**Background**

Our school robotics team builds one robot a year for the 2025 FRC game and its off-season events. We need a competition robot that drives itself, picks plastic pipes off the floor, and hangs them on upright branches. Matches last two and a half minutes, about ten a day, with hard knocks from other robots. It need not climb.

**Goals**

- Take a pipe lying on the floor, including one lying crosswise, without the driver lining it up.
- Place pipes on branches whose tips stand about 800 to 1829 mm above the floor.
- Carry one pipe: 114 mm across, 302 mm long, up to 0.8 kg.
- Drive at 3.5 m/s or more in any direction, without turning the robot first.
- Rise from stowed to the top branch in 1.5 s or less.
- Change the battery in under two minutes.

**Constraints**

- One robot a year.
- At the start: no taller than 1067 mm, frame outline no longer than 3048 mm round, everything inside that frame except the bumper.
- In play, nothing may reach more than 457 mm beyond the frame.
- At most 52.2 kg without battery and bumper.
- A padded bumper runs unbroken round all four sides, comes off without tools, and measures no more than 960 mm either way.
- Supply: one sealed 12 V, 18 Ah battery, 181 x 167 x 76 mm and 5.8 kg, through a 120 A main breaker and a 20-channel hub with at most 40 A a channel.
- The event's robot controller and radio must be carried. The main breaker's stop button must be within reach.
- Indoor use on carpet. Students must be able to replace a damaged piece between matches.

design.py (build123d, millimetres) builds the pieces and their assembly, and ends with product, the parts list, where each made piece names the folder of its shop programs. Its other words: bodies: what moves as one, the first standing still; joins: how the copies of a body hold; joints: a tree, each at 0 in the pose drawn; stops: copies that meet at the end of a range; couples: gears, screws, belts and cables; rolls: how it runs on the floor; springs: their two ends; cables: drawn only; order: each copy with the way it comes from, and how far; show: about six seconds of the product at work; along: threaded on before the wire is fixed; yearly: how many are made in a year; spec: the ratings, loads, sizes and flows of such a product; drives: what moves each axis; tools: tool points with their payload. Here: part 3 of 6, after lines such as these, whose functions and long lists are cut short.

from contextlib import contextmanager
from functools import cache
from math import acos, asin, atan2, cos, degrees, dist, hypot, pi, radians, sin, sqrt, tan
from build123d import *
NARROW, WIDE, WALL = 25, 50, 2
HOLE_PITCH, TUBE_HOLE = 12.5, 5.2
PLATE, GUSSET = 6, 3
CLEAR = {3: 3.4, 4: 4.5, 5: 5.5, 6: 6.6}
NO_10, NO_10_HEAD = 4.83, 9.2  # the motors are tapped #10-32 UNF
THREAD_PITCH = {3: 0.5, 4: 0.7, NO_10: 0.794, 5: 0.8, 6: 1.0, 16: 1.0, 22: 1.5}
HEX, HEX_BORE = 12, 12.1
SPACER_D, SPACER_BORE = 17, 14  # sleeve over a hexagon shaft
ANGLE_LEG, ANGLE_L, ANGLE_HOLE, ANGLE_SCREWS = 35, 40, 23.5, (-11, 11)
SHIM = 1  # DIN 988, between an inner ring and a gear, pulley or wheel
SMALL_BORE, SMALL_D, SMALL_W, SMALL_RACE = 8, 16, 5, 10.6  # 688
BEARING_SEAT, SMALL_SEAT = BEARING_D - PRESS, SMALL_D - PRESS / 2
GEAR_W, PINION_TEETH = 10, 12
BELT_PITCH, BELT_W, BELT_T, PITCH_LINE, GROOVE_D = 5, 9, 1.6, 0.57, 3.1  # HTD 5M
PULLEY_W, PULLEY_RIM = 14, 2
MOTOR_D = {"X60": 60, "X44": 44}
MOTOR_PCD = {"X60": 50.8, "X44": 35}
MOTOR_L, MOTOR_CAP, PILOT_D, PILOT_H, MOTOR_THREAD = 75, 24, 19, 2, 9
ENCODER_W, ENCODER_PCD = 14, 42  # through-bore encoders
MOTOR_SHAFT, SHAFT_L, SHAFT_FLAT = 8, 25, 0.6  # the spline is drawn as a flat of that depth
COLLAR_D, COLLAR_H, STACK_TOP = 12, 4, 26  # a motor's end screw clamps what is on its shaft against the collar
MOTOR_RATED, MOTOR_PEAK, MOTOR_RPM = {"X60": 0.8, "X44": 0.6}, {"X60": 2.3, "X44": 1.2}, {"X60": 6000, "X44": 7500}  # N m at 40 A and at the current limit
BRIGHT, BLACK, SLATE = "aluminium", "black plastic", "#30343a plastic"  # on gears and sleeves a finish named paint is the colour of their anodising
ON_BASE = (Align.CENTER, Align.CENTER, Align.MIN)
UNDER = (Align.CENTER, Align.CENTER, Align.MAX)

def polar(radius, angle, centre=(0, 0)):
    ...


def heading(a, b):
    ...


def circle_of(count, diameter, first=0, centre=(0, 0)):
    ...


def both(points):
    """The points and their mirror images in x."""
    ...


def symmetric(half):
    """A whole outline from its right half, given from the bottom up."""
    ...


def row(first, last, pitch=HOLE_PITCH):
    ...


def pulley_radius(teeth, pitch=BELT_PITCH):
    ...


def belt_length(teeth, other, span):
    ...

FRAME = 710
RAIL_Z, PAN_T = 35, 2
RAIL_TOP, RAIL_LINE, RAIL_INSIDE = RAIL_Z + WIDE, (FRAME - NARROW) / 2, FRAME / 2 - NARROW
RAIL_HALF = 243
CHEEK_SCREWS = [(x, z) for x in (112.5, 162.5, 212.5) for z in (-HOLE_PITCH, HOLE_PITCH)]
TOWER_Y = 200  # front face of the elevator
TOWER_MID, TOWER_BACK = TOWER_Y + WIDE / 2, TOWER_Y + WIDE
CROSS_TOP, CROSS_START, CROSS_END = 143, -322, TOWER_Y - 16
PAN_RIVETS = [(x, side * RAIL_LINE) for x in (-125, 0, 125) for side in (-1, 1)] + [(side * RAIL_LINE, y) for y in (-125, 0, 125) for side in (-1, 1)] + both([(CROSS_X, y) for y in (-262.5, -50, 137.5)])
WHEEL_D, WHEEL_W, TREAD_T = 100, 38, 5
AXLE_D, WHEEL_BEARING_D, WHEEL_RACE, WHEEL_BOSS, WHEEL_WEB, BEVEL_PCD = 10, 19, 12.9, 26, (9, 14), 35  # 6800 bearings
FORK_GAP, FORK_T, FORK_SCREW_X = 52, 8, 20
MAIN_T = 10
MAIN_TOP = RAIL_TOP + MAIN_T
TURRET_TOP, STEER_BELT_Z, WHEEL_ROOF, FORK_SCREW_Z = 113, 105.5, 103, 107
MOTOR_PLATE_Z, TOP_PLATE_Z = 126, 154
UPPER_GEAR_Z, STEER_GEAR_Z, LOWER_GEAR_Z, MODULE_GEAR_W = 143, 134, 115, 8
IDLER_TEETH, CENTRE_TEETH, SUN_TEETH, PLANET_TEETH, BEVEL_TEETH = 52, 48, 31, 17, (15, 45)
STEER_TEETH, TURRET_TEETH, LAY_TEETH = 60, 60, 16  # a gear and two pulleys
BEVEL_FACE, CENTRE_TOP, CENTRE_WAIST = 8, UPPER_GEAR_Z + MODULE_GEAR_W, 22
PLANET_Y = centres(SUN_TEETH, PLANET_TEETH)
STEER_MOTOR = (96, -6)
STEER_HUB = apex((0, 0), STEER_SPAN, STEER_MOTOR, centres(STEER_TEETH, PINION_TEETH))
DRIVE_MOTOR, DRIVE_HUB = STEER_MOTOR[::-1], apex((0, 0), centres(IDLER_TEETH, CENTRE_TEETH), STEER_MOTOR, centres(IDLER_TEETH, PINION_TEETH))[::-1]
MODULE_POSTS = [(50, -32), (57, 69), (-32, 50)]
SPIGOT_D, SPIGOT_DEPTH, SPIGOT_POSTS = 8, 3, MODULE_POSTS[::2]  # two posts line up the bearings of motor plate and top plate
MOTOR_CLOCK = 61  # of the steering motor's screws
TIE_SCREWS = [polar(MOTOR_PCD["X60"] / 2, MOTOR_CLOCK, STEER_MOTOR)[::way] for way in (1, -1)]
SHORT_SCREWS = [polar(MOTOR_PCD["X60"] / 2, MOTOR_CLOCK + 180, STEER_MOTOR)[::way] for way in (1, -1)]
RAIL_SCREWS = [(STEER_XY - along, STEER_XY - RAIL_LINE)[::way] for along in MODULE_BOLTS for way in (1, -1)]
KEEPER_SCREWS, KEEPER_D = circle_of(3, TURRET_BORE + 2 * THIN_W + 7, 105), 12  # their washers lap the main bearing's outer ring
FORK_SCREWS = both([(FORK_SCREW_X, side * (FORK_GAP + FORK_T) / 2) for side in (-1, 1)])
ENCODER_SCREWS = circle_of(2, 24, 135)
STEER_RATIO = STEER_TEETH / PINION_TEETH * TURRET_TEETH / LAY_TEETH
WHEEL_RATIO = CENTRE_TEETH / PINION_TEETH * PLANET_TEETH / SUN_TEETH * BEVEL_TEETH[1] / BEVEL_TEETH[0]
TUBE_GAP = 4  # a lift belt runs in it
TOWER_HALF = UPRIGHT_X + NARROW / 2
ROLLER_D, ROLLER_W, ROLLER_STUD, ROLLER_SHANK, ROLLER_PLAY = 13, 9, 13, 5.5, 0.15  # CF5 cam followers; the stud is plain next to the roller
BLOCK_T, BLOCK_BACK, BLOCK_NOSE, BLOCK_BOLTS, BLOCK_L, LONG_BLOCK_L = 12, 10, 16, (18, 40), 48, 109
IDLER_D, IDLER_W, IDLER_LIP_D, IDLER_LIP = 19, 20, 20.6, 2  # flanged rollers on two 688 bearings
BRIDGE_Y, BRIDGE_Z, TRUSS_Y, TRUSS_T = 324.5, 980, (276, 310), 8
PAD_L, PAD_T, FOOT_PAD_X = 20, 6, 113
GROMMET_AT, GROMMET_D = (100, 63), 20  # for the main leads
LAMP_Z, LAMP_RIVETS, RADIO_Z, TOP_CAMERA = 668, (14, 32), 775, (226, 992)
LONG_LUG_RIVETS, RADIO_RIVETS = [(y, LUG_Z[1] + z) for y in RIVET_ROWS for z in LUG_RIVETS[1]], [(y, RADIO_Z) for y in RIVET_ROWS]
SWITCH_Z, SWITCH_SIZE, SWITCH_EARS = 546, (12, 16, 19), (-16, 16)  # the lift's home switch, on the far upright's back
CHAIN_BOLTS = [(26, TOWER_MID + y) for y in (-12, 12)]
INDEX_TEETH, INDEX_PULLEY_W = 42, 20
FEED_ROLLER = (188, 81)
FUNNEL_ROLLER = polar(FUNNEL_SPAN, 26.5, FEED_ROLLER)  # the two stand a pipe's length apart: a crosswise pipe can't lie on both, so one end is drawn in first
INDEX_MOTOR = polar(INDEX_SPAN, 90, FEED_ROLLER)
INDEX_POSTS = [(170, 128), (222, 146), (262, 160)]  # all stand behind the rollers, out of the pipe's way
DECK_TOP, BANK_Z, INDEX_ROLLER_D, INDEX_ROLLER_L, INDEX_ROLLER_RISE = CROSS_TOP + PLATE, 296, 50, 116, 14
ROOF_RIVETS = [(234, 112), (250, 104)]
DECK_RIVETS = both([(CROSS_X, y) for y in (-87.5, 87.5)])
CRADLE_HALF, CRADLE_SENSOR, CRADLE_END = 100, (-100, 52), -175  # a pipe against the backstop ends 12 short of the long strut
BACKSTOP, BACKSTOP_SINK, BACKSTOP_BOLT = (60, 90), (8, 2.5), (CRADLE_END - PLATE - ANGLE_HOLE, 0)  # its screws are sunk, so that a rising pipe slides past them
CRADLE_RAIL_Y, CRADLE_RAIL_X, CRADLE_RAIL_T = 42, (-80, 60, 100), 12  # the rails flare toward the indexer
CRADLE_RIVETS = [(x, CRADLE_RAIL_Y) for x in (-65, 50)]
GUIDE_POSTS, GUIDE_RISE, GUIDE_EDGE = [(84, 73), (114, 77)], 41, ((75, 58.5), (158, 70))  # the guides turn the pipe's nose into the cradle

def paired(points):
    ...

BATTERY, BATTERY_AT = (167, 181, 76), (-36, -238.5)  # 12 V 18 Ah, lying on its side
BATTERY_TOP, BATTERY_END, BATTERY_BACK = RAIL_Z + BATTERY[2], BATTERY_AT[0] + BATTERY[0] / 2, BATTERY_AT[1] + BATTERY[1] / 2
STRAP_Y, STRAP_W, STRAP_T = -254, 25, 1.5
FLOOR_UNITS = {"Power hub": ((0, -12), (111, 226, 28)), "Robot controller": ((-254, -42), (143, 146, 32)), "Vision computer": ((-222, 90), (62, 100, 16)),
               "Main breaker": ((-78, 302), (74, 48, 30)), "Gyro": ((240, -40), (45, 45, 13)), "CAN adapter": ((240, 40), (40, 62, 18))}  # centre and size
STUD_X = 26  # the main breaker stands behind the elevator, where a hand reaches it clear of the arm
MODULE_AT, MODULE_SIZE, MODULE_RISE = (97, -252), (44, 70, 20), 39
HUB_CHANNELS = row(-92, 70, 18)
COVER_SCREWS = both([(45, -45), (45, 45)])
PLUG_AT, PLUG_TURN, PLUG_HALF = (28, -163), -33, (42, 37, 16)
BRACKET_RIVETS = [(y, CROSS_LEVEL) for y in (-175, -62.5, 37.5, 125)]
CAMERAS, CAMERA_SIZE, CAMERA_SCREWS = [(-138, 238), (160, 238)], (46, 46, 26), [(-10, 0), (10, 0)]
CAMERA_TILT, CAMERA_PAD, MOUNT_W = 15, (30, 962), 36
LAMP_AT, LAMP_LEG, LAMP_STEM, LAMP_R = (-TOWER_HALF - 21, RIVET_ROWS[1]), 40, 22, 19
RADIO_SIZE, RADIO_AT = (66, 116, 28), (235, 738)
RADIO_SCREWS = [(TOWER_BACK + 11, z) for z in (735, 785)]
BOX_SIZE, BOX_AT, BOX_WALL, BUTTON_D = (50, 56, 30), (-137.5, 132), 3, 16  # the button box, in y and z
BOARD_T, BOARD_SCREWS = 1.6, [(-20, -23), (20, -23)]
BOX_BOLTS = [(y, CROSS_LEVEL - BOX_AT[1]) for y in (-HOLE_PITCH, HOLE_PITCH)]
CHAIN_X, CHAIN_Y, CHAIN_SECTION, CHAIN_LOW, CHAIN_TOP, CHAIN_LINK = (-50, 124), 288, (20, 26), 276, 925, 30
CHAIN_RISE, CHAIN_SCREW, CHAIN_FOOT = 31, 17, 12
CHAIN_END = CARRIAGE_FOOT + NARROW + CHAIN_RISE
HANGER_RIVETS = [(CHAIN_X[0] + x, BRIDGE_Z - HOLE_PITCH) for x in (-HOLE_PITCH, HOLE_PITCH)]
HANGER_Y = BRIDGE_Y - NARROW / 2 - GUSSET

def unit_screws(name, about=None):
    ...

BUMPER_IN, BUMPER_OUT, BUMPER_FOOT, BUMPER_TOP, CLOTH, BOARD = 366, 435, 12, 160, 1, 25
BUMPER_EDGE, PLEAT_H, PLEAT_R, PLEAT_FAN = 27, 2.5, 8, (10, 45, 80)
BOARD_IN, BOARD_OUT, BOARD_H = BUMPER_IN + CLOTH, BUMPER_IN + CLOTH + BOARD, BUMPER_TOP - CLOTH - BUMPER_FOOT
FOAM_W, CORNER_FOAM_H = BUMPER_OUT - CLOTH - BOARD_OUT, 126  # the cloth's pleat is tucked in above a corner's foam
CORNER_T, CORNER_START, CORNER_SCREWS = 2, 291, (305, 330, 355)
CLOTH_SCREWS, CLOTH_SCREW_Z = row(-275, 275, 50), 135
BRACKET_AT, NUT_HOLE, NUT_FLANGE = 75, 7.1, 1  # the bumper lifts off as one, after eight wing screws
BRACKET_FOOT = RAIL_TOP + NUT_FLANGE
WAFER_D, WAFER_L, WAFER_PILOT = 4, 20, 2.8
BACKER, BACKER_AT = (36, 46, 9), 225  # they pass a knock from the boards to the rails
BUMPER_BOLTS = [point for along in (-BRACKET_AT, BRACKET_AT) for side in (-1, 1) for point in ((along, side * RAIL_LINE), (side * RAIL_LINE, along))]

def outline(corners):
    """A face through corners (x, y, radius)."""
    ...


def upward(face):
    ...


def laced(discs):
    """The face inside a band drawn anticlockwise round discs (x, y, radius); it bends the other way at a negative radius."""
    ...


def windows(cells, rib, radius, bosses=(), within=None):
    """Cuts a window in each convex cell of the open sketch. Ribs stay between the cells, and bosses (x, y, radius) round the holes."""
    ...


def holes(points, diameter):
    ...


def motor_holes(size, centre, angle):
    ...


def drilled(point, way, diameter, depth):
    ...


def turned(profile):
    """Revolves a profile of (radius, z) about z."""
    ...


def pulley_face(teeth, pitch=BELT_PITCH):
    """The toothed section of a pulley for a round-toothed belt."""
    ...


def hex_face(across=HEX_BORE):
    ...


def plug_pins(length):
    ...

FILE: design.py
# ---------------------------------------------------------------- Indexer and cradle
@cache
def make_deck():
    half = [(CRADLE_END - 42, 32, 6), (-TOWER_HALF, 32, 4), (-TOWER_HALF, CRADLE_HALF, 6), (120, CRADLE_HALF, 20), (160, 160, 10), (266, 170, 10), (280, 157, 10), (303, 157, 20), (322, 171, 14),
            (347, 171, 20), (347, 126, 20), (328, 116, 8)]
    with BuildPart() as deck:
        with BuildSketch():
            add(outline([*((x, -y, r) for x, y, r in half), *reversed(half)]))
            holes(paired([FEED_ROLLER, FUNNEL_ROLLER]), BEARING_SEAT)
            holes([*paired(INDEX_POSTS + GUIDE_POSTS), BACKSTOP_BOLT], CLEAR[5])
            holes(DECK_RIVETS + paired(CRADLE_RIVETS), TUBE_HOLE)
            holes(circle_of(2, 18, 0, CRADLE_SENSOR), CLEAR[3])
        extrude(amount=PLATE)
    return deck.part


@cache
def make_cradle_rail():
    (tail, bend, nose), inner, outer = CRADLE_RAIL_X, CRADLE_RAIL_Y - 6, CRADLE_RAIL_Y + 6
    with BuildPart() as rail:
        with BuildSketch():
            add(outline([(tail, inner, 3), (bend, inner, 40), (nose, inner + 8, 3), (nose, outer + 6, 3), (bend, outer, 40), (tail, outer, 3)]))
            holes(CRADLE_RIVETS, TUBE_HOLE)
        extrude(amount=CRADLE_RAIL_T)
    return rail.part


@cache
def make_pipe_guide():
    (tail, nose), back = GUIDE_EDGE, GUIDE_POSTS[1][1] + 9
    with BuildPart() as guide:
        with BuildSketch():
            add(outline([(*tail, 3), (*nose, 3), (nose[0], nose[1] + 10, 3), (GUIDE_POSTS[1][0], back, 20), (tail[0], back - 4, 5)]))
            holes(GUIDE_POSTS, CLEAR[5])
        extrude(amount=PLATE)
    return guide.part


@cache
def make_backstop():
    width, height = BACKSTOP
    with BuildPart() as plate:
        with BuildSketch():
            add(outline(symmetric([(width / 2, 0, 3), (width / 2, height, 20)])))
            holes([(x, ANGLE_HOLE) for x in ANGLE_SCREWS], CLEAR[4])
        extrude(amount=PLATE)
        for x in ANGLE_SCREWS:
            drilled((x, ANGLE_HOLE, PLATE), -Z, *BACKSTOP_SINK)
    return plate.part


@cache
def make_bank_plate():
    with BuildPart() as plate:
        with BuildSketch():
            add(laced([(*FEED_ROLLER, 22), (*FUNNEL_ROLLER, 22), (*INDEX_MOTOR, 25), (*INDEX_POSTS[0], 9)]))
            holes([FEED_ROLLER, FUNNEL_ROLLER], BEARING_SEAT)
            holes(INDEX_POSTS, CLEAR[5])
            holes(ROOF_RIVETS, TUBE_HOLE)
            holes([(200, 122)], 24)
            holes([(290, 150)], 28)
            motor_holes("X44", INDEX_MOTOR, 0)
        extrude(amount=PLATE)
    return plate.part


@cache
def make_indexer_roof():
    with BuildPart() as roof:
        with BuildSketch():
            add(outline([(226, -120, 4), (257, -120, 4), (257, 120, 4), (226, 120, 4)]))
            holes(paired(ROOF_RIVETS), TUBE_HOLE)
        extrude(amount=GUSSET)
    return roof.part


@cache
def make_index_roller():
    with BuildPart() as roller:
        Cylinder(INDEX_ROLLER_D / 2, INDEX_ROLLER_L)
        chamfer(roller.edges().filter_by(GeomType.CIRCLE), 1.5)
        extrude(hex_face(), INDEX_ROLLER_L, both=True, mode=Mode.SUBTRACT)
    return roller.part


@cache
def make_index_pulley():
    """Its flanges slope on the inside, so that it prints without support."""
    radius, half = pulley_radius(INDEX_TEETH), INDEX_PULLEY_W / 2
    with BuildPart() as part:
        extrude(pulley_face(INDEX_TEETH), half, both=True)
        for side in (-1, 1):
            turned([(0, side * half), (radius + 3, side * half), (radius + 3, side * (half - 1)), (radius - 2, side * (half - 6)), (0, side * (half - 6))])
        extrude(hex_face(HEX_BORE + 0.1), half, both=True, mode=Mode.SUBTRACT)
    return part.part

# ---------------------------------------------------------------- Electrics: bought units
def floor_unit(name):
    """Its case; the maker's mounting holes are drawn as two M4 threads."""
    length, width, height = FLOOR_UNITS[name][1]
    with BuildPart() as unit:
        with BuildSketch():
            RectangleRounded(length, width, 4)
        extrude(amount=height)
        for x, y in unit_screws(name, (0, 0)):
            drilled((x, y, 0), Z, 4, 9)
    return unit.part


@cache
def make_power_hub():
    _, width, height = FLOOR_UNITS["Power hub"][1]
    with BuildPart() as hub:
        add(floor_unit("Power hub"))
        with Locations((0, 0, height)):
            Box(70, width - 10, 6, align=ON_BASE)
        with Locations(*((side * 18, y - FLOOR_UNITS["Power hub"][0][1], height + 6) for y in HUB_CHANNELS for side in (-1, 1))):
            Box(24, 9, 9, align=ON_BASE)
    return hub.part


@cache
def make_hub_levers():
    with BuildPart() as levers:
        Box(16, HUB_CHANNELS[-1] - HUB_CHANNELS[0] + 16, 3, align=ON_BASE)
        with GridLocations(0, 9, 1, 2 * len(HUB_CHANNELS)):
            Box(16, 6.5, 8, align=ON_BASE)
    return levers.part


@cache
def make_controller():
    length, width, height = FLOOR_UNITS["Robot controller"][1]
    with BuildPart() as unit:
        add(floor_unit("Robot controller"))
        with Locations((0, 0, height)):
            with GridLocations(length - 16, 24, 2, 5):
                Box(9, 20, 6, align=UNDER, mode=Mode.SUBTRACT)
        for x, y in COVER_SCREWS:
            drilled((x, y, height), -Z, 4, 9)
    return unit.part


@cache
def make_controller_cover():
    length, width, _ = FLOOR_UNITS["Robot controller"][1]
    with BuildPart() as cover:
        with BuildSketch():
            RectangleRounded(length, width, 6)
            with GridLocations(length, 48, 2, 3):
                RectangleRounded(26, 22, 4, mode=Mode.SUBTRACT)
            holes(COVER_SCREWS, CLEAR[4])
        extrude(amount=GUSSET)
    return cover.part


@cache
def make_vision_computer():
    height = FLOOR_UNITS["Vision computer"][1][2]
    with BuildPart() as unit:
        add(floor_unit("Vision computer"))
        with Locations((0, 0, height)):
            with GridLocations(6, 0, 9, 1):
                Box(2, 76, 10, align=ON_BASE)
            Cylinder(21, 12, align=ON_BASE)
        drilled((0, 0, height + 12), -Z, 38, 3)
    return unit.part


@cache
def make_main_breaker():
    height = FLOOR_UNITS["Main breaker"][1][2]
    with BuildPart() as unit:
        add(floor_unit("Main breaker"))
        with Locations((0, 0, height)):
            Box(26, 40, 8, align=ON_BASE)
            Cylinder(5, 15, align=ON_BASE)
            with Locations(*both([(STUD_X, 0)])):
                Cylinder(5, 10, align=ON_BASE)
    return unit.part


@cache
def make_small_unit(name):
    return floor_unit(name)


@cache
def make_power_module():
    length, width, height = MODULE_SIZE
    with BuildPart() as unit:
        with BuildSketch():
            RectangleRounded(length, width, 4)
        extrude(amount=height)
        with Locations((0, 0, height)):
            with GridLocations(26, 10, 2, 6):
                Box(10, 4, 3, align=UNDER, mode=Mode.SUBTRACT)
        for x, y in circle_of(2, 50, 90):
            drilled((x, y, 0), Z, CLEAR[5], height)
    return unit.part


@cache
def make_battery():
    """Its terminals look along +x."""
    length, width, height = BATTERY
    with BuildPart() as battery:
        Box(length, width, height, align=ON_BASE)
        fillet(battery.edges().filter_by(Axis.X), 3)
        with Locations((length / 2 - 22, 0, height)):
            Box(1, width, 1, mode=Mode.SUBTRACT)
        with Locations(*((length / 2, side * (width / 2 - 12), height - 20) for side in (-1, 1))):
            Box(28, 24, 40, mode=Mode.SUBTRACT)
            with Locations((-8, 0, 0)):
                Box(12, 12, 3)
    return battery.part


@cache
def make_battery_strap():
    length, low, high = BATTERY[0], RAIL_Z - PAN_T, BATTERY_TOP
    with BuildPart() as strap:
        with Locations((0, 0, low - STRAP_T)):
            Box(length + 2 * STRAP_T, STRAP_W, high - low + 2 * STRAP_T, align=ON_BASE)
        with Locations((-55, 0, high)):
            Box(50, STRAP_W, 2 * STRAP_T, align=ON_BASE)
            with Locations((12, 0)):
                Box(10, STRAP_W + 6, 4 * STRAP_T, align=ON_BASE)
        with Locations((0, 0, low)):
            Box(length, 2 * STRAP_W, high - low, align=ON_BASE, mode=Mode.SUBTRACT)
    return strap.part


@cache
def make_battery_plug():
    """One half, from its mating face along +x."""
    length, width, height = PLUG_HALF
    with BuildPart() as plug:
        Box(length, width, height, align=(Align.MIN, Align.CENTER, Align.MIN))
        fillet(plug.edges().filter_by(Axis.X), 2)
        with Locations((length * 0.6, 0, height)):
            with GridLocations(5, 0, 5, 1):
                Box(2, width, 1.6, mode=Mode.SUBTRACT)
    return plug.part


@cache
def make_camera():
    length, width, height = CAMERA_SIZE
    with BuildPart() as camera:
        with BuildSketch():
            RectangleRounded(length, width, 5)
        extrude(amount=height)
        chamfer(camera.edges().group_by(Axis.Z)[-1], 2)
        turned([(0, height), (12, height), (12, height + 5), (8, height + 5), (8, height + 14), (6, height + 14), (0, height + 12)])
        for x, y in CAMERA_SCREWS:
            drilled((x, y, 0), Z, 4, 9)
    return camera.part


@cache
def make_radio():
    length, width, height = RADIO_SIZE
    with BuildPart() as radio:
        with BuildSketch(Plane.XY.offset(2)):
            RectangleRounded(length, width, 4)
        extrude(amount=height)
        with Locations(*((y - RADIO_AT[0], z - RADIO_AT[1]) for y, z in RADIO_SCREWS)):
            Cylinder(6, 2, align=ON_BASE)
        for y, z in RADIO_SCREWS:
            drilled((y - RADIO_AT[0], z - RADIO_AT[1], 0), Z, 4, 9)
    return radio.part


@cache
def make_lamp_body():
    with BuildPart() as lamp:
        turned([(0, -32), (9, -32), (9, -14), (LAMP_STEM / 2, -14), (LAMP_STEM / 2, 0), (15, 0), (LAMP_R, 12), (LAMP_R, 26), (0, 26)])
    return lamp.part


@cache
def make_lamp_lens():
    with BuildPart() as lens:
        with Locations((0, 0, 26)):
            Cylinder(LAMP_R, 32, align=ON_BASE)
        fillet(lens.edges().group_by(Axis.Z)[-1], 11)
    return lens.part


@cache
def make_panel_nut(size):
    with BuildPart() as nut:
        extrude(hex_face(size + 4), 4)
        drilled((0, 0, 0), Z, size, 4)
    return nut.part


@cache
def make_push_button():
    with BuildPart() as button:
        turned([(0, -16), (6, -16), (6, -10), (BUTTON_D / 2, -10), (BUTTON_D / 2, 0), (9.5, 0), (9, 2), (7, 2), (7, 5), (5.5, 6), (0, 6)])
    return button.part


@cache
def make_shaft_encoder():
    with BuildPart() as case:
        with BuildSketch():
            Circle(17)
            SlotCenterToCenter(ENCODER_PCD, 10)
            holes([(0, 0)], SPACER_D + 0.2)
        extrude(amount=ENCODER_W - 1)
        for x, y in circle_of(2, ENCODER_PCD):
            drilled((x, y, 0), Z, 4, 9)
    return case.part


@cache
def make_encoder_hub():
    with BuildPart() as hub:
        Cylinder(SPACER_D / 2, ENCODER_W, align=ON_BASE)
        extrude(hex_face(), ENCODER_W, mode=Mode.SUBTRACT)
    return hub.part


@cache
def make_cable_chain():
    """In x and z, from the hanger down and up again to its end bracket on the carriage."""
    (left, right), (thick, width) = CHAIN_X, CHAIN_SECTION
    radius = (right - left) / 2
    middle, bend = (left + right) / 2, CHAIN_LOW + radius
    band = lambda half: upward(Face(Wire([
        *(Edge.make_three_point_arc(*(polar(radius + r, a, (middle, bend)) for a in (180, 270, 360))) for r in (-half, half)),
        *Wire.make_polygon([(left - half, bend), (left - half, CHAIN_TOP), (left + half, CHAIN_TOP), (left + half, bend)], close=False).edges(),
        *Wire.make_polygon([(right - half, bend), (right - half, CHAIN_END - CHAIN_FOOT), (right + half, CHAIN_END - CHAIN_FOOT), (right + half, bend)], close=False).edges()])))
    links = [Pos(x, z) for x, top in ((left, CHAIN_TOP), (right, CHAIN_END)) for z in row(bend + CHAIN_LINK / 2, top - CHAIN_LINK, CHAIN_LINK)]
    links += [Pos(*polar(radius, a, (middle, bend))) * Rot(0, 0, a) for a in row(190, 350, 20)]
    with BuildPart() as chain:
        extrude(band(thick / 2), width / 2, both=True)
        with Locations((left, CHAIN_TOP - 20, CHAIN_Y - HANGER_Y)):
            Box(thick + 4, 40, HANGER_Y - CHAIN_Y - width / 2, align=ON_BASE)
        extrude(band(thick / 2 - 2), width / 2 - 2.5, both=True, mode=Mode.SUBTRACT)
        with Locations(*links):
            Box(thick + 4, 9, width - 5, mode=Mode.SUBTRACT)
        for side in (-1, 1):
            drilled((left, CHAIN_TOP - 20 + side * 10, CHAIN_Y - HANGER_Y), Z, 4, 9.5)
    return chain.part


@cache
def make_chain_end():
    thick, width = CHAIN_SECTION
    with BuildPart() as end:
        with BuildSketch():
            RectangleRounded(2 * CHAIN_SCREW + 10, width, 3)
            Rectangle(thick - 4, width - 5, mode=Mode.SUBTRACT)
            holes(both([(CHAIN_SCREW, 0)]), 4)
        extrude(amount=-CHAIN_FOOT)
    return end.part


@cache
def make_home_switch():
    width, height, depth = SWITCH_SIZE
    with BuildPart() as switch:
        with BuildSketch():
            SlotCenterToCenter(SWITCH_EARS[1] - SWITCH_EARS[0], width, rotation=90)
            holes([(0, y) for y in SWITCH_EARS], TUBE_HOLE)
        extrude(amount=GUSSET)
        Box(width, height, depth, align=ON_BASE)
    return switch.part


@cache
def make_tie_mount():
    with BuildPart() as mount:
        with BuildSketch():
            RectangleRounded(19, 19, 2)
        extrude(amount=1.5)
        Box(8, 10, 5, align=ON_BASE)
        with Locations((0, 0, 1.5)):
            Box(8, 5, 2, align=ON_BASE, mode=Mode.SUBTRACT)
    return mount.part


# ---------------------------------------------------------------- Electrics: brackets, button box and board
def angle_section(leg, length):
    """Equal angle along z about z = 0, its heel on the axis."""
    extrude(outline([(0, 0, 0), (leg, 0, 0), (leg, GUSSET, 0), (GUSSET, GUSSET, 0), (GUSSET, leg, 0), (0, leg, 0)]), length / 2, both=True)


@cache
def make_angle_bracket():
    with BuildPart() as bracket:
        angle_section(ANGLE_LEG, ANGLE_L)
        drilled((ANGLE_HOLE, 0, 0), Y, CLEAR[5], GUSSET)
        for z in ANGLE_SCREWS:
            drilled((0, ANGLE_HOLE, z), X, CLEAR[4], GUSSET)
    return bracket.part


@cache
def make_lamp_bracket():
    with BuildPart() as bracket:
        angle_section(LAMP_LEG, 36)
        drilled((-LAMP_AT[0] - TOWER_HALF, 0, 0), Y, LAMP_STEM + 0.5, GUSSET)
        for drop in LAMP_RIVETS:
            drilled((0, drop, 0), X, TUBE_HOLE, GUSSET)
    return bracket.part

@cache
def make_camera_bracket():
    """In y and z."""
    foot, rail, waist, top, notch = CROSS_TOP - NARROW, CROSS_TOP - 4, 192, 265, 68
    corners = [(-195, foot, 4), (146, foot, 4), (146, 172, 6), (190, 200, 10), (190, top, 6), (notch + 27, top, 6), (notch, rail + 2, 30), (-notch, rail + 2, 30), (-notch - 10, top, 6), (-195, top, 6)]
    near, far = (-notch - 7, waist), (notch + 14, waist)
    cells = [[(-192, rail), (-192, waist), (-160, waist)], [(-192, rail), (-130, rail), (-160, waist)], [(-130, rail), (-160, waist), near], [(-130, rail), (-notch - 2, rail), near],
             [(notch + 2, rail), (143, rail), far], [(143, rail), (143, waist), far], [(-192, waist), (-192, top - 3), CAMERAS[0]], [(-192, waist), CAMERAS[0], near],
             [near, CAMERAS[0], (-notch - 13, top - 3)], [far, CAMERAS[1], (notch + 30, top - 3)], [far, (176, waist), CAMERAS[1]]]
    with BuildPart() as bracket:
        with BuildSketch():
            add(outline(corners))
            windows(cells, 5, 2.5, [(y, z, 17) for y, z in CAMERAS])
            holes(BRACKET_RIVETS, TUBE_HOLE)
            holes([(y + a, z + b) for y, z in CAMERAS for a, b in CAMERA_SCREWS], CLEAR[4])
        extrude(amount=5)
    return bracket.part


@cache
def make_camera_mount():
    """In x and z, from the head gusset outward; it tips the camera toward the intake."""
    pad = [polar(z, 90 - CAMERA_TILT, polar(-x, -CAMERA_TILT, CAMERA_PAD)) for x, z in ((6, 20), (6, -20), (0, -20), (0, 39))]
    with BuildPart() as mount:
        extrude(outline([(0, pad[0][1], 0), (*pad[0], 3), (*pad[1], 1), (*pad[2], 1), (*pad[3], 2), (0, pad[3][1], 0)]), MOUNT_W / 2, both=True)
        for z, _ in CAMERA_SCREWS:
            drilled((*CAMERA_PAD, z), polar(-1, -CAMERA_TILT), CLEAR[4], 6)
            drilled((0, TOP_CAMERA[1], z), X, CLEAR[4], 8)
            extrude(Plane.YZ.offset(8) * laced([(TOP_CAMERA[1], z, 4.25), (TOP_CAMERA[1], z + 5.6, 0.3)]), 60, mode=Mode.SUBTRACT)
    return mount.part


@cache
def make_radio_plate():
    with BuildPart() as plate:
        with BuildSketch():
            add(outline([(TOWER_Y, 762, 4), (TOWER_BACK, 726, 10), (TOWER_BACK + 20, 726, 4), (TOWER_BACK + 20, 794, 4), (TOWER_Y, 794, 4)]))
            holes(RADIO_RIVETS, TUBE_HOLE)
            holes(RADIO_SCREWS, CLEAR[4])
        extrude(amount=PLATE)
    return plate.part


@cache
def make_chain_hanger():
    x = CHAIN_X[0]
    with BuildPart() as plate:
        with BuildSketch():
            add(outline([(x - 12, CHAIN_TOP - 40, 4), (x + 12, CHAIN_TOP - 40, 4), (x + 19, BRIDGE_Z - 25, 10), (x + 19, BRIDGE_Z, 4), (x - 21, BRIDGE_Z, 4), (x - 21, BRIDGE_Z - 25, 10)]))
            holes(HANGER_RIVETS, TUBE_HOLE)
            holes([(x, CHAIN_TOP - 20 + z) for z in (-10, 10)], CLEAR[4])
        extrude(amount=GUSSET)
    return plate.part


@cache
def make_chain_plate():
    x, front, back = CHAIN_X[1], CHAIN_Y - 15, CHAIN_Y + 13
    with BuildPart() as plate:
        with BuildSketch():
            add(outline([(17, TOWER_Y + 4, 4), (36, TOWER_Y + 4, 4), (36, TOWER_BACK, 10), (62, front, 10), (x + 23, front, 2), (x + 23, back, 4), (40, back, 15), (17, TOWER_BACK + 15, 15)]))
            holes(CHAIN_BOLTS, CLEAR[5])
            holes([(x + side * CHAIN_SCREW, CHAIN_Y) for side in (-1, 1)], CLEAR[4])
            holes([(x, CHAIN_Y)], 20)
        extrude(amount=GUSSET)
    return plate.part


@cache
def make_button_box():
    """Its back is z = 0; the board closes it, and the buttons stand in the wall at +y."""
    length, width, height = BOX_SIZE
    with BuildPart() as box:
        with BuildSketch():
            RectangleRounded(length, width, 3)
            holes(BOX_BOLTS, CLEAR[5])
        extrude(amount=BOX_WALL)
        with BuildSketch(Plane.XY.offset(BOX_WALL)):
            RectangleRounded(length, width, 3)
            Rectangle(length - 4, width - 2 * BOX_WALL, mode=Mode.SUBTRACT)
            with Locations(*BOARD_SCREWS):
                Rectangle(8, 8)
        extrude(amount=height - BOX_WALL)
        for x, y in BOARD_SCREWS:
            drilled((x, y, height), -Z, 2.3, 10)
        for x in (-11.8, 11.8):
            drilled((x, width / 2, 16), -Y, BUTTON_D + 0.3, BOX_WALL)
        drilled((0, -width / 2, 20), Y, 8, BOX_WALL)
    return box.part


@cache
def make_button_board():
    with BuildPart() as board:
        with BuildSketch():
            RectangleRounded(*BOX_SIZE[:2], 3)
            holes([(x, y) for x, y in BOARD_SCREWS], 3.2)
        extrude(amount=BOARD_T)
    return board.part


@cache
def make_tapping_screw():
    with BuildPart() as screw:
        turned([(0, 2.41), (1.8, 2.41), (2.75, 1.39), (2.75, 0), (1.45, 0), (1.45, -7.18), (0.3, -9.5), (0, -9.5)])
    return screw.part

# ---------------------------------------------------------------- Bumper
@cache
def make_bumper_board():
    """Along x and up y, with its inner face on z = 0. The four boards run round like a pinwheel."""
    top, rebate = BUMPER_TOP - CLOTH, BUMPER_TOP - CLOTH - CORNER_T
    with BuildPart() as board:
        with BuildSketch():
            add(outline([(-BOARD_OUT, BUMPER_FOOT, 0), (BOARD_IN, BUMPER_FOOT, 0), (BOARD_IN, rebate, 0), (CORNER_START - 4, rebate, 0), (CORNER_START - 10, top, 0), (10 - CORNER_START, top, 0), (4 - CORNER_START, rebate, 0), (-BOARD_OUT, rebate, 0)]))
        extrude(amount=BOARD)
        for x, y in [*((x, CLOTH_SCREW_Z) for x in CLOTH_SCREWS), *both([(BRACKET_AT + x, BRACKET_FOOT + ANGLE_HOLE) for x in ANGLE_SCREWS])]:
            drilled((x, y, 0), Z, WAFER_PILOT, WAFER_L)
        for x, y in both([(x, rebate) for x in CORNER_SCREWS]):
            drilled((x, y, BOARD / 2), -Y, WAFER_PILOT, WAFER_L - 2)
    return board.part


@cache
def make_bumper_foam():
    """Along x; it lies on its board with the face toward +y."""
    with BuildPart() as foam:
        with BuildSketch(Plane.YZ):
            add(outline([(y * FOAM_W / 2, z * BOARD_H / 2, radius) for y, z, radius in ((-1, -1, 3), (1, -1, 0), (1, 1, 0), (-1, 1, BUMPER_EDGE))]))
        extrude(amount=BOARD_OUT, both=True)
    return foam.part


@cache
def make_corner_foam():
    with BuildPart() as foam:
        Cylinder(FOAM_W, CORNER_FOAM_H, 90, align=(Align.MIN,) * 3)
    return foam.part


@cache
def make_bumper_backer():
    with BuildPart() as backer:
        Box(*BACKER, align=ON_BASE)
    return backer.part


@cache
def make_corner_plate():
    line = BOARD_IN + BOARD / 2
    with BuildPart() as plate:
        with BuildSketch():
            add(outline([(CORNER_START, BOARD_IN, 2), (BOARD_IN, BOARD_IN, 0), (BOARD_IN, CORNER_START, 2), (BOARD_OUT, CORNER_START, 2), (BOARD_OUT, BOARD_OUT, 4), (CORNER_START, BOARD_OUT, 2)]))
            holes([point for along in CORNER_SCREWS for point in ((along, line), (line, along))], CLEAR[4])
        extrude(amount=CORNER_T)
    return plate.part


def bumper_pad(grown, foot=BUMPER_FOOT):
    """The ring of boards and foam, grown all round by that much."""
    outside, inside, top = BUMPER_OUT - CLOTH + grown, BOARD_IN - grown, BUMPER_TOP - CLOTH + grown
    with BuildPart() as pad:
        with BuildSketch(Plane.XY.offset(foot)):
            RectangleRounded(2 * outside, 2 * outside, FOAM_W + grown)
        extrude(amount=top - foot)
        fillet(pad.edges().group_by(Axis.Z)[-1], BUMPER_EDGE + grown)
        with BuildSketch():
            RectangleRounded(2 * inside, 2 * inside, 6 - grown)
        extrude(amount=top, mode=Mode.SUBTRACT)
        if grown:
            fillet(pad.faces().sort_by(Axis.Z)[-1].inner_wires()[0].edges(), grown)
    return pad.part


def pleated_pad(grown, foot=BUMPER_FOOT):
    """The pad, with the three folds that the spare cloth makes on each corner."""
    with BuildPart() as pad:
        add(bumper_pad(grown, foot))
        for corner in range(4):
            for angle in PLEAT_FAN:
                with Locations(Rot(0, 0, 90 * corner) * Pos(BOARD_OUT, BOARD_OUT, BUMPER_TOP - CLOTH - BUMPER_EDGE + PLEAT_H) * Rot(0, 0, angle) * Pos(FOAM_W - BUMPER_EDGE - 1, 0)):
                    Torus(BUMPER_EDGE - PLEAT_R, PLEAT_R + grown, rotation=(90, 0, 0))
    return pad.part


@cache
def make_bumper_cover():
    with BuildPart() as cover:
        add(pleated_pad(CLOTH))
        add(pleated_pad(0), mode=Mode.SUBTRACT)
    return cover.part


@cache
def make_bumper_hem():
    """A strip of cloth that closes one side from below"""
    with BuildPart() as hem:
        with BuildSketch():
            RectangleRounded(2 * BUMPER_OUT, 2 * BUMPER_OUT, FOAM_W + CLOTH)
            add(outline(symmetric([(BUMPER_OUT, -BUMPER_OUT, 0), (BUMPER_IN, -BUMPER_IN, 0)])), mode=Mode.INTERSECT)
        extrude(amount=CLOTH)
    return hem.part


@cache
def make_wafer_screw(head):
    with BuildPart() as screw:
        turned([(0, 2), (3, 2), (head / 2, 0.6), (head / 2, 0), (WAFER_D / 2, 0), (WAFER_D / 2, 5 - WAFER_L), (0.2, -WAFER_L), (0, -WAFER_L)])
        extrude(Pos(0, 0, 2) * hex_face(3), -1.8, mode=Mode.SUBTRACT)
    return screw.part


# ---------------------------------------------------------------- Fitting: each copy gets its place, its body and its step in the order
# Every machine screw that ends in a tapped hole has a nylon patch, but is listed by its plain standard
# A journal drawn at its bearing's bore is a light press, as the bore's tolerance lies under its size; that interference is not drawn
# The seats that go through a plate get their lead-in when they are bored; it is not drawn
PLACES, BODIES, JOINS, JOINTS, STOPS, COUPLES, DRIVES, SPRINGS, CABLES, ORDER = {}, {"frame": []}, [], [], [], [], [], [], [], []
BENCHES, TERMINALS = [ORDER], {}
X, Y, Z = Vector(1, 0, 0), Vector(0, 1, 0), Vector(0, 0, 1)
FLIP = Rot(180, 0, 0)


def on(origin, z_dir=Z, x_dir=None):
    return Plane(origin, x_dir=x_dir or (X if abs(Vector(z_dir).X) < 0.5 else Y), z_dir=z_dir).location


def axis_of(at, local=Z):
    return (at * Pos(local)).position - at.position


def listed(vector):
    return [round(v, 4) for v in vector]


def note(name, at, body):
    PLACES.setdefault(name, []).append(at)
    copy = f"{name}-{len(PLACES[name])}"
    BODIES.setdefault(body, []).append(copy)
    return copy


def step(copies, way, travel=None):
    """way: a direction, several moves outward, or how a soft piece is put on in place."""
    how = {"in_place": way} if isinstance(way, str) else {"path": [listed(move) for move in way]} if isinstance(way, list) else {"from": listed(way), "travel": travel or 150}
    BENCHES[-1].append({"put": copies, **how})


def fit(name, at, body="frame", way=Z, travel=None, **joins):
    """One copy. way: the side that it comes from, in its own coordinates; joins: press=copy, glue=copy and the like."""
    copy = note(name, at, body)
    step([copy], axis_of(at, way) if isinstance(way, Vector) else way, travel)
    JOINS.extend([copy, other, how] for how, other in joins.items())
    return copy


def pressed(copy, *others):
    JOINS.extend([copy, other, "press"] for other in others)


def fit_all(name, places, body="frame", way=Z):
    """Copies that go in side by side."""
    copies = [note(name, at, body) for at in places]
    step(copies, axis_of(places[0], way) if isinstance(way, Vector) else way)
    return copies


@contextmanager
def bench(name, way, travel=None):
    """What is fitted inside is built aside, and then comes in as one."""
    BENCHES.append([])
    yield
    steps = BENCHES.pop()
    BENCHES[-1].append({"group": name, "steps": steps})
    step(["@" + name], way, travel)


def spots(at, points, z=0):
    return [at * Pos(x, y, z) for x, y in points]


def screws(length, places, body="frame", size=5, head="Button", way=Z):
    return fit_all(f"{head} screw M{size}x{length}", places, body, way)


def bolts(length, grip, places, body="frame", head="Button"):
    screws(length, places, body, head=head)
    fit_all("Lock nut M5", [at * Pos(0, 0, -grip) * FLIP for at in places], body)


def rivets(grip, places, body="frame"):
    return fit_all(f"Rivet grip {grip}", places, body)


def stack(at, start, parts, body, way=Z):
    """Threads parts on a shaft from z = start upward: a number is a spacer of that length, else (name, width, how far up its origin lies). It gives the named copies."""
    laid = []
    for part in parts:
        name, width, lift = part if isinstance(part, tuple) else (f"Shaft spacer {part:g} mm", part, 0)
        laid.append((name, at * Pos(0, 0, start + lift)))
        start += width
    return [copy for copy in [fit(name, place, body, way) for name, place in laid[::round(way.Z)]][::round(way.Z)] if "spacer" not in copy and "Shim" not in copy]


def shim():
    return "Shim", SHIM, 0


def gear(teeth):
    return f"Gear {teeth}T", GEAR_W, 0


def wheel(name, width=PULLEY_W):
    return name, width, width / 2


def end_screws(at, start, end, body):
    end_screw(at * Pos(0, 0, end), body)
    end_screw(at * Pos(0, 0, start) * FLIP, body)


def bearing(kind, at, fixed, turning, seat, way=Z):
    rings = [note(f"{kind} bearing outer", at, fixed), note(f"{kind} bearing inner", at, turning)]
    step(rings, axis_of(at, way))
    JOINS.append([rings[0], seat, "press"])
    return rings


def end_screw(at, body):
    return fit("Shaft screw, nylon patch", at, body)


def hinge(name, parent, at, **more):
    JOINTS.append({"name": name, "type": "hinge", "on": parent, "moves": name, "at": listed(at.position), "axis": listed(axis_of(at)), **more})
    return name


def motor(size, name, parent, at, grip=PLATE, clock=0):
    """A motor against the back of a plate, with two screws from the front; clock turns its terminals. It gives the case and the rotor."""
    parts = [note(f"{size} motor", at * Rot(0, 0, clock), parent), note(f"{size} rotor", at, hinge(name, parent, at))]
    TERMINALS[name] = parent, at * Rot(0, 0, clock) * on((0, MOTOR_D[size] / 2 + 4, MOTOR_CAP / 2 - MOTOR_L), Y)
    step(parts, -axis_of(at))
    if grip:
        fit_all("Motor screw", spots(at, circle_of(2, MOTOR_PCD[size]), grip), parent)
    return parts


def spin_rotor(parts, angle):
    """Turns a rotor to where its pinion meshes, and gives that place."""
    name, number = parts[1].rsplit("-", 1)
    places = PLACES[name]
    places[int(number) - 1] *= Rot(0, 0, angle)
    return places[int(number) - 1]


def on_rotor(name, at, start, body):
    """A pinion or pulley from that height on a motor's shaft, clamped between spacers by the end screw."""
    width, lift = (GEAR_W, 0) if "pinion" in name else (PULLEY_W, PULLEY_W / 2)
    spacer = lambda length: [(f"Motor spacer {length:g} mm", length, 0)] * (length > 0)
    copy, = stack(at, COLLAR_H, [*spacer(start - COLLAR_H), (name, width, lift), *spacer(STACK_TOP - start - width)], body)
    fit("Rotor screw", at * Pos(0, 0, STACK_TOP), body)
    return copy


def meshing(angle, teeth, centre, other_teeth, other_centre):
    """The angle of a gear whose teeth fall between those of the first."""
    line = heading(centre, other_centre)
    return line + 180 + (180 - (angle - line) * teeth) / other_teeth


def couple(follower, driver, copies, ratio=None, **more):
    COUPLES.append({"follows": follower, "drive": driver, "between": copies, **({"ratio": ratio} if ratio else {}), **more})


def belted(name, at, a, b, z, body):
    return fit(name, at * Pos(*a, z) * Rot(0, 0, heading(a, b)), body, "wound")


def drive(joint, parts, ratio, limit=MOTOR_PEAK, **more):
    size = parts[0][:3]
    DRIVES.append({"joint": joint, "by": parts, "rated": round(0.9 * ratio * MOTOR_RATED[size], 1), "peak": round(0.9 * ratio * limit[size], 1), "speed": round(0.85 * 6 * MOTOR_RPM[size] / ratio), **more})


def made(folder, material, finish, **more):
    return dict(folder=folder, material=material, finish=finish, **more)


def bought(name, finish, grams, **more):
    return dict(bought=name, finish=finish, grams=grams, **more)


def thread(size, start, end, male=False):
    return {"male": male, "d": size, "pitch": THREAD_PITCH[size], "from": list(start), "to": list(end)}


def blind_rivet(grip):
    return bought(f"blind rivet 5x{grip + 6}, aluminium", BRIGHT, 1, set=True)


def timing_belt(teeth, other, span, width=BELT_W):
    length = round(belt_length(teeth, other, span))
    return bought(f"timing belt {'HTD' if width == BELT_W else 'GT3'} 5M, {width} wide, {length} long", "black rubber", round(length * width * 0.004), material="rubber")


def inch_screw(kind, inches, length):
    return bought(f"{kind} screw #10-32 UNF x {inches} with nylon patch", "blackened steel", round(1 + 0.12 * length), threads=[thread(NO_10, (0, 0, 0), (0, 0, -length), male=True)])


def rotor_spec(size):
    return bought(motor_name(size), "steel", 25, threads=[thread(NO_10, (0, 0, SHAFT_L), (0, 0, SHAFT_L - 12))])


def motor_name(size):
    return f"Kraken {size} brushless motor 12 V {dict(X60=1100, X44=830)[size]} W, {dict(X60=7.1, X44=4.1)[size]} N m at stall, with built-in driver and rotor encoder"


def motor_spec(size, grams):
    return bought(motor_name(size), "#26282c paint", grams, threads=[thread(NO_10, (x, y, 0), (x, y, -MOTOR_THREAD)) for x, y in circle_of(4, MOTOR_PCD[size])])

HUB_NAME, LAMP_NAME = "power distribution hub 12 V, 20 channels with breakers of 40 A and 10 A", "amber LED signal lamp 12 V 1 W"
ENCODER_NAME = "through-bore absolute encoder, 12 hex, 12 V, CAN"
CHAIN_NAME = "plastic cable chain 16 x 21 inside, 34 links, with end brackets"
CHAIN_THREADS = [thread(4, (CHAIN_X[0], z, CHAIN_Y - HANGER_Y), (CHAIN_X[0], z, CHAIN_Y - HANGER_Y + 9.5)) for z in (CHAIN_TOP - 30, CHAIN_TOP - 10)]


def floor_spec(name, sold_as, finish, grams, more=()):
    return bought(sold_as, finish, grams, threads=[*(thread(4, (x, y, 0), (x, y, 9)) for x, y in unit_screws(name, (0, 0))), *more])


def shaft_encoder(at, angle, fixed, turning, way=Z):
    step([note("Shaft encoder", at, fixed), note("Shaft encoder hub", at * Rot(0, 0, angle), turning)], axis_of(at, way))


def wafer_screw(head):
    return bought(f"wafer-head wood screw {WAFER_D}x{WAFER_L}, head {head}", "zinc steel", 3, threads=[{"male": True, "d": WAFER_D, "pitch": -1.8, "from": [0, 0, 0], "to": [0, 0, -WAFER_L]}])


# ---------------------------------------------------------------- Chassis
fit("Belly pan", Pos(0, 0, RAIL_Z - PAN_T))
for turn in range(4):
    fit("Frame rail", Rot(0, 0, 90 * turn) * on((-RAIL_HALF, -RAIL_LINE, RAIL_Z + WIDE / 2), X), way=Y)
rivets(PAN_T + WALL, [on((x, y, RAIL_Z - PAN_T), -Z) for x, y in PAN_RIVETS[:12]])
fit_all("Rivet nut M5", spots(Pos(), BUMPER_BOLTS, RAIL_TOP))
for side in (-1, 1):  # flush rivet nuts are set before any bolt crosses their tube
    fit_all("Flush rivet nut M5", [on((x, side * FRAME / 2, RAIL_Z + WIDE / 2 + z), side * Y) for x, z in CHEEK_SCREWS])


# ---------------------------------------------------------------- Swerve modules
def swerve_module(number, at, straight):
    """straight: the turret's angle in the module at which the wheel rolls along x."""
    turret_at = at * Rot(0, 0, straight)
    axle_at = turret_at * on((0, 0, WHEEL_D / 2), Y)
    planet_xy = polar(PLANET_Y, straight + 90)
    steer = hinge(f"steer {number}", "frame", at * Pos(0, 0, RAIL_TOP))
    road = hinge(f"wheel {number}", steer, axle_at)
    planet = hinge(f"bevel shaft {number}", steer, at * Pos(*planet_xy, TURRET_TOP))
    centre = hinge(f"centre gear {number}", steer, at * Pos(0, 0, UPPER_GEAR_Z))
    idler = hinge(f"drive idler {number}", "frame", at * Pos(*DRIVE_HUB, UPPER_GEAR_Z))
    lay = hinge(f"steering gear {number}", "frame", at * Pos(*STEER_HUB, UPPER_GEAR_Z))
    planet_angle = straight - 90 + 180 / BEVEL_TEETH[0]
    centre_angle = meshing(planet_angle, PLANET_TEETH, planet_xy, SUN_TEETH, (0, 0))
    lay_angle, idler_angle = heading(STEER_HUB, (0, 0)), meshing(centre_angle, CENTRE_TEETH, (0, 0), IDLER_TEETH, DRIVE_HUB)
    with bench(f"module {number}", Z):
        main = fit("Module main plate", at * Pos(0, 0, RAIL_TOP))
        main_rings = bearing("Turret", at * Pos(0, 0, RAIL_TOP), "frame", steer, main, -Z)
        fit_all("Keeper washer", [place * FLIP for place in spots(at, KEEPER_SCREWS, RAIL_TOP)])
        screws(10, [place * FLIP for place in spots(at, KEEPER_SCREWS, RAIL_TOP - 1)], size=4)
        turret = fit("Turret pulley", turret_at, steer, press=main_rings[1])
        screw_places = spots(turret_at, FORK_SCREWS, FORK_SCREW_Z)
        races = [bearing("Small", at * Pos(*planet_xy, z), steer, planet, turret, way)[1] for z, way in ((RAIL_TOP, -Z), (TURRET_TOP - SMALL_W, Z))]
        pinion = fit("Bevel pinion", at * Pos(*planet_xy, WHEEL_D / 2) * Rot(0, 0, planet_angle) * FLIP, planet)
        pressed(pinion, *races)
        planet_gear = fit("Planet gear", at * Pos(*planet_xy, LOWER_GEAR_Z - 1) * Rot(0, 0, planet_angle), planet, press=pinion)
        with bench(f"wheel set {number}", -Z):
            hub = fit("Wheel hub", axle_at * Rot(0, 0, -90), road)
            fit("Wheel tread", axle_at, road, glue=hub)
            bevel = fit("Bevel wheel", axle_at * Pos(0, 0, PLANET_Y) * Rot(0, 0, -90), road)
            screws(10, [place * FLIP for place in spots(axle_at * Rot(0, 0, -90), circle_of(3, BEVEL_PCD), WHEEL_WEB[0])], road, 4, "Cap")
            races = [bearing("Wheel", axle_at * Pos(0, 0, z), road, steer, hub, way)[1] for z, way in ((WHEEL_W / 2 - SMALL_W, Z), (-WHEEL_W / 2, -Z))]
            pressed(fit("Wheel axle", axle_at, steer), *races)
            fit("Axle collar", axle_at * Pos(0, 0, -FORK_GAP / 2), steer, -Z)
            for side in (-1, 1):
                fork_at = turret_at * on((0, side * FORK_GAP / 2, WHEEL_D / 2), side * Y, -side * X)
                fit("Wheel fork", fork_at, steer)
                screws(16, [fork_at * Pos(0, 0, FORK_T)], steer)
        screws(30, screw_places, steer, 4, "Cap")
        post = fit("Centre post", at, steer, press=turret)
        fit("Magnet", at * Pos(0, 0, TOP_PLATE_Z + SMALL_W - 3), steer, glue=post)
        fit_all(f"Bolt spacer {MOTOR_PLATE_Z - MAIN_TOP} mm", spots(at, MODULE_POSTS, MAIN_TOP))
        with bench(f"motor plate {number}", Z):
            deck = fit("Module motor plate", at * Pos(0, 0, MOTOR_PLATE_Z))
            gears, motors = [], []
            for name, body, teeth, kind, hub_xy, motor_xy, angle, clock, level in (("Steering gear", lay, STEER_TEETH, "Wheel", STEER_HUB, STEER_MOTOR, lay_angle, MOTOR_CLOCK - 90, STEER_GEAR_Z),
                                                                                   ("Drive idler gear", idler, IDLER_TEETH, "Small", DRIVE_HUB, DRIVE_MOTOR, idler_angle, -MOTOR_CLOCK, UPPER_GEAR_Z)):
                race = bearing(kind, at * Pos(*hub_xy, MOTOR_PLATE_Z + PLATE - SMALL_W), "frame", body, deck)[1]
                second = fit(name, at * Pos(*hub_xy) * Rot(0, 0, angle), body, press=race)
                parts = motor("X60", f"{body} motor", "frame", at * Pos(*motor_xy, MOTOR_PLATE_Z) * Rot(0, 0, clock), 0)
                rotor_at = spin_rotor(parts, meshing(angle, teeth, hub_xy, PINION_TEETH, motor_xy) - clock)
                first = on_rotor("Motor pinion", rotor_at, level - 1 - MOTOR_PLATE_Z, f"{body} motor")
                couple(f"{body} motor", body, [first, second], -teeth / PINION_TEETH)
                gears.append(second)
                motors.append(parts)
            fit_all("Motor screw", spots(at, SHORT_SCREWS, MOTOR_PLATE_Z + PLATE))
            small = fit("Steering pulley", at * Pos(*STEER_HUB, STEER_BELT_Z) * Rot(0, 0, lay_angle), lay, -Z, glue=gears[0])
        with bench(f"centre gear {number}", Z):
            cluster = fit("Centre gear", at * Rot(0, 0, centre_angle), centre)
            for z, way in ((LOWER_GEAR_Z, -Z), (CENTRE_TOP - SMALL_W, Z)):
                pressed(post, bearing("Small", at * Pos(0, 0, z), centre, steer, cluster, way)[1])
        band = belted("Steering belt", at, (0, 0), STEER_HUB, STEER_BELT_Z, "frame")
        fit_all("Spigot post", spots(at, SPIGOT_POSTS, MOTOR_PLATE_Z + PLATE))
        fit_all(f"Bolt spacer {TOP_PLATE_Z - MOTOR_PLATE_Z - PLATE} mm", spots(at, [MODULE_POSTS[1], *TIE_SCREWS], MOTOR_PLATE_Z + PLATE))
        with bench(f"top plate {number}", Z):
            top = fit("Module top plate", at * Pos(0, 0, TOP_PLATE_Z))
            for body, hub_xy, shaft in zip((steer, lay, idler), ((0, 0), STEER_HUB, DRIVE_HUB), (post, *gears)):
                pressed(shaft, bearing("Small", at * Pos(*hub_xy, TOP_PLATE_Z), "frame", body, top, -Z)[1])
        screws(75, spots(at, MODULE_POSTS, TOP_PLATE_Z + PLATE), head="Cap")
        fit_all("Long motor screw", spots(at, TIE_SCREWS, TOP_PLATE_Z + PLATE))
        fit("Absolute encoder", at * Pos(0, 0, TOP_PLATE_Z + PLATE) * Rot(0, 0, -45))
        screws(8, spots(at, ENCODER_SCREWS, TOP_PLATE_Z + PLATE + 3), size=3)
    bolts(70, MAIN_T + WIDE + PAN_T, spots(at, RAIL_SCREWS, MAIN_TOP), head="Cap")
    couple(planet, road, [pinion, bevel], BEVEL_TEETH[1] / BEVEL_TEETH[0])
    couple(centre, planet, [cluster, planet_gear], -PLANET_TEETH / SUN_TEETH)
    couple(idler, centre, [gears[1], cluster], -CENTRE_TEETH / IDLER_TEETH)
    couple(lay, steer, [small, turret], belt=band)
    drive(road, motors[1], WHEEL_RATIO, **{"with": steer})  # the centre gear rides on the turret, so steering turns the drive motor too
    drive(steer, motors[0], STEER_RATIO, MOTOR_RATED)  # its driver is held to 40 A, for the sake of the small pulley


# ---------------------------------------------------------------- Elevator
def facing(y):
    """The plane at y, with x and z of the robot as its x and y; its z points to the viewer."""
    return on((0, y, 0), -Y)


def sideways(x):
    """The plane at x, with y and z of the robot as its x and y."""
    return on((x, 0, 0), X)


def outward(side, x, z=0):
    return Pos(side * x, TOWER_MID, z) * Rot(0, 0, 90 - 90 * side)


def guide_station(x, z, toward, end, body, kind="guide", extra=()):
    """Two blocks with four rollers at a tube's end. toward: the side of the next tube; end: 1 at a top, -1 at a foot."""
    reach, blocks = NARROW / 2 + TUBE_GAP, []
    for face in (-1, 1):
        at = on((x, TOWER_MID + face * WIDE / 2, z), face * Y, -face * end * X)
        hand = -face * end * toward
        name = f"{'Drilled' if hand > 0 else 'Tapped'} {kind} block"
        with bench(f"{name} {len(PLACES.get(name, []))}", face * Y):
            blocks.append(fit(name, at, body))
            fit("Cam follower", at * Pos(hand * (reach - ROLLER_D / 2 - ROLLER_PLAY), BLOCK_NOSE / 2) * FLIP, body)
            fit("Cam follower", at * on((hand * (reach - 0.5), -2, ROLLER_D / 2 + ROLLER_PLAY), hand * X), body)
        if hand > 0:
            heads = spots(at, [(0, -y) for y in BLOCK_BOLTS] + [(a, -b) for a, b in extra], BLOCK_T)
    screws(70, heads, body, head="Cap")
    return blocks


def belt_idler(tube_x, offset, z, body, travel):
    """It comes along the middle of the tube, then steps aside into the window. The roller turns with the belt, but has no hinge of its own."""
    at = on((tube_x + offset, TOWER_MID, z), Y)
    with bench(f"idler {len(PLACES.get('Idler sleeve', [])) + 1}", [X * -offset, Z * travel]):
        roller = fit("Idler roller", at, body)
        races = [bearing("Small", at * Pos(0, 0, level), body, body, roller, way)[1] for level, way in ((-IDLER_W / 2, -Z), (IDLER_W / 2 - SMALL_W, Z))]
        pressed(fit("Idler sleeve", at, body, -Z), *races)


def foot_fittings(plate, at, way):
    """The pads that the stage lands on, and the grommets, in a foot plate."""
    for x, z in both([GROMMET_AT]):
        fit("Grommet", at * Pos(x, z, PLATE * (way > 0)) * (FLIP if way > 0 else Pos()), way=-Z, travel=30, snap=plate)
    return [fit("Stop pad", at * Pos(x, z, PLATE / 2), way=Y, glue=plate) for x, z in both([(FOOT_PAD_X, RAIL_TOP - PAD_T / 2)])]


def plugged(at, length, body):
    """A plug in each end of the tube at that place, each with a screw through the tube's narrow face."""
    for end in (at, at * Pos(0, 0, length) * FLIP):
        fit("Tube plug", end, body, -Z)
    screws(12, [at * on((x, WIDE / 2, z), Y) for x, z in plug_pins(length)], body)
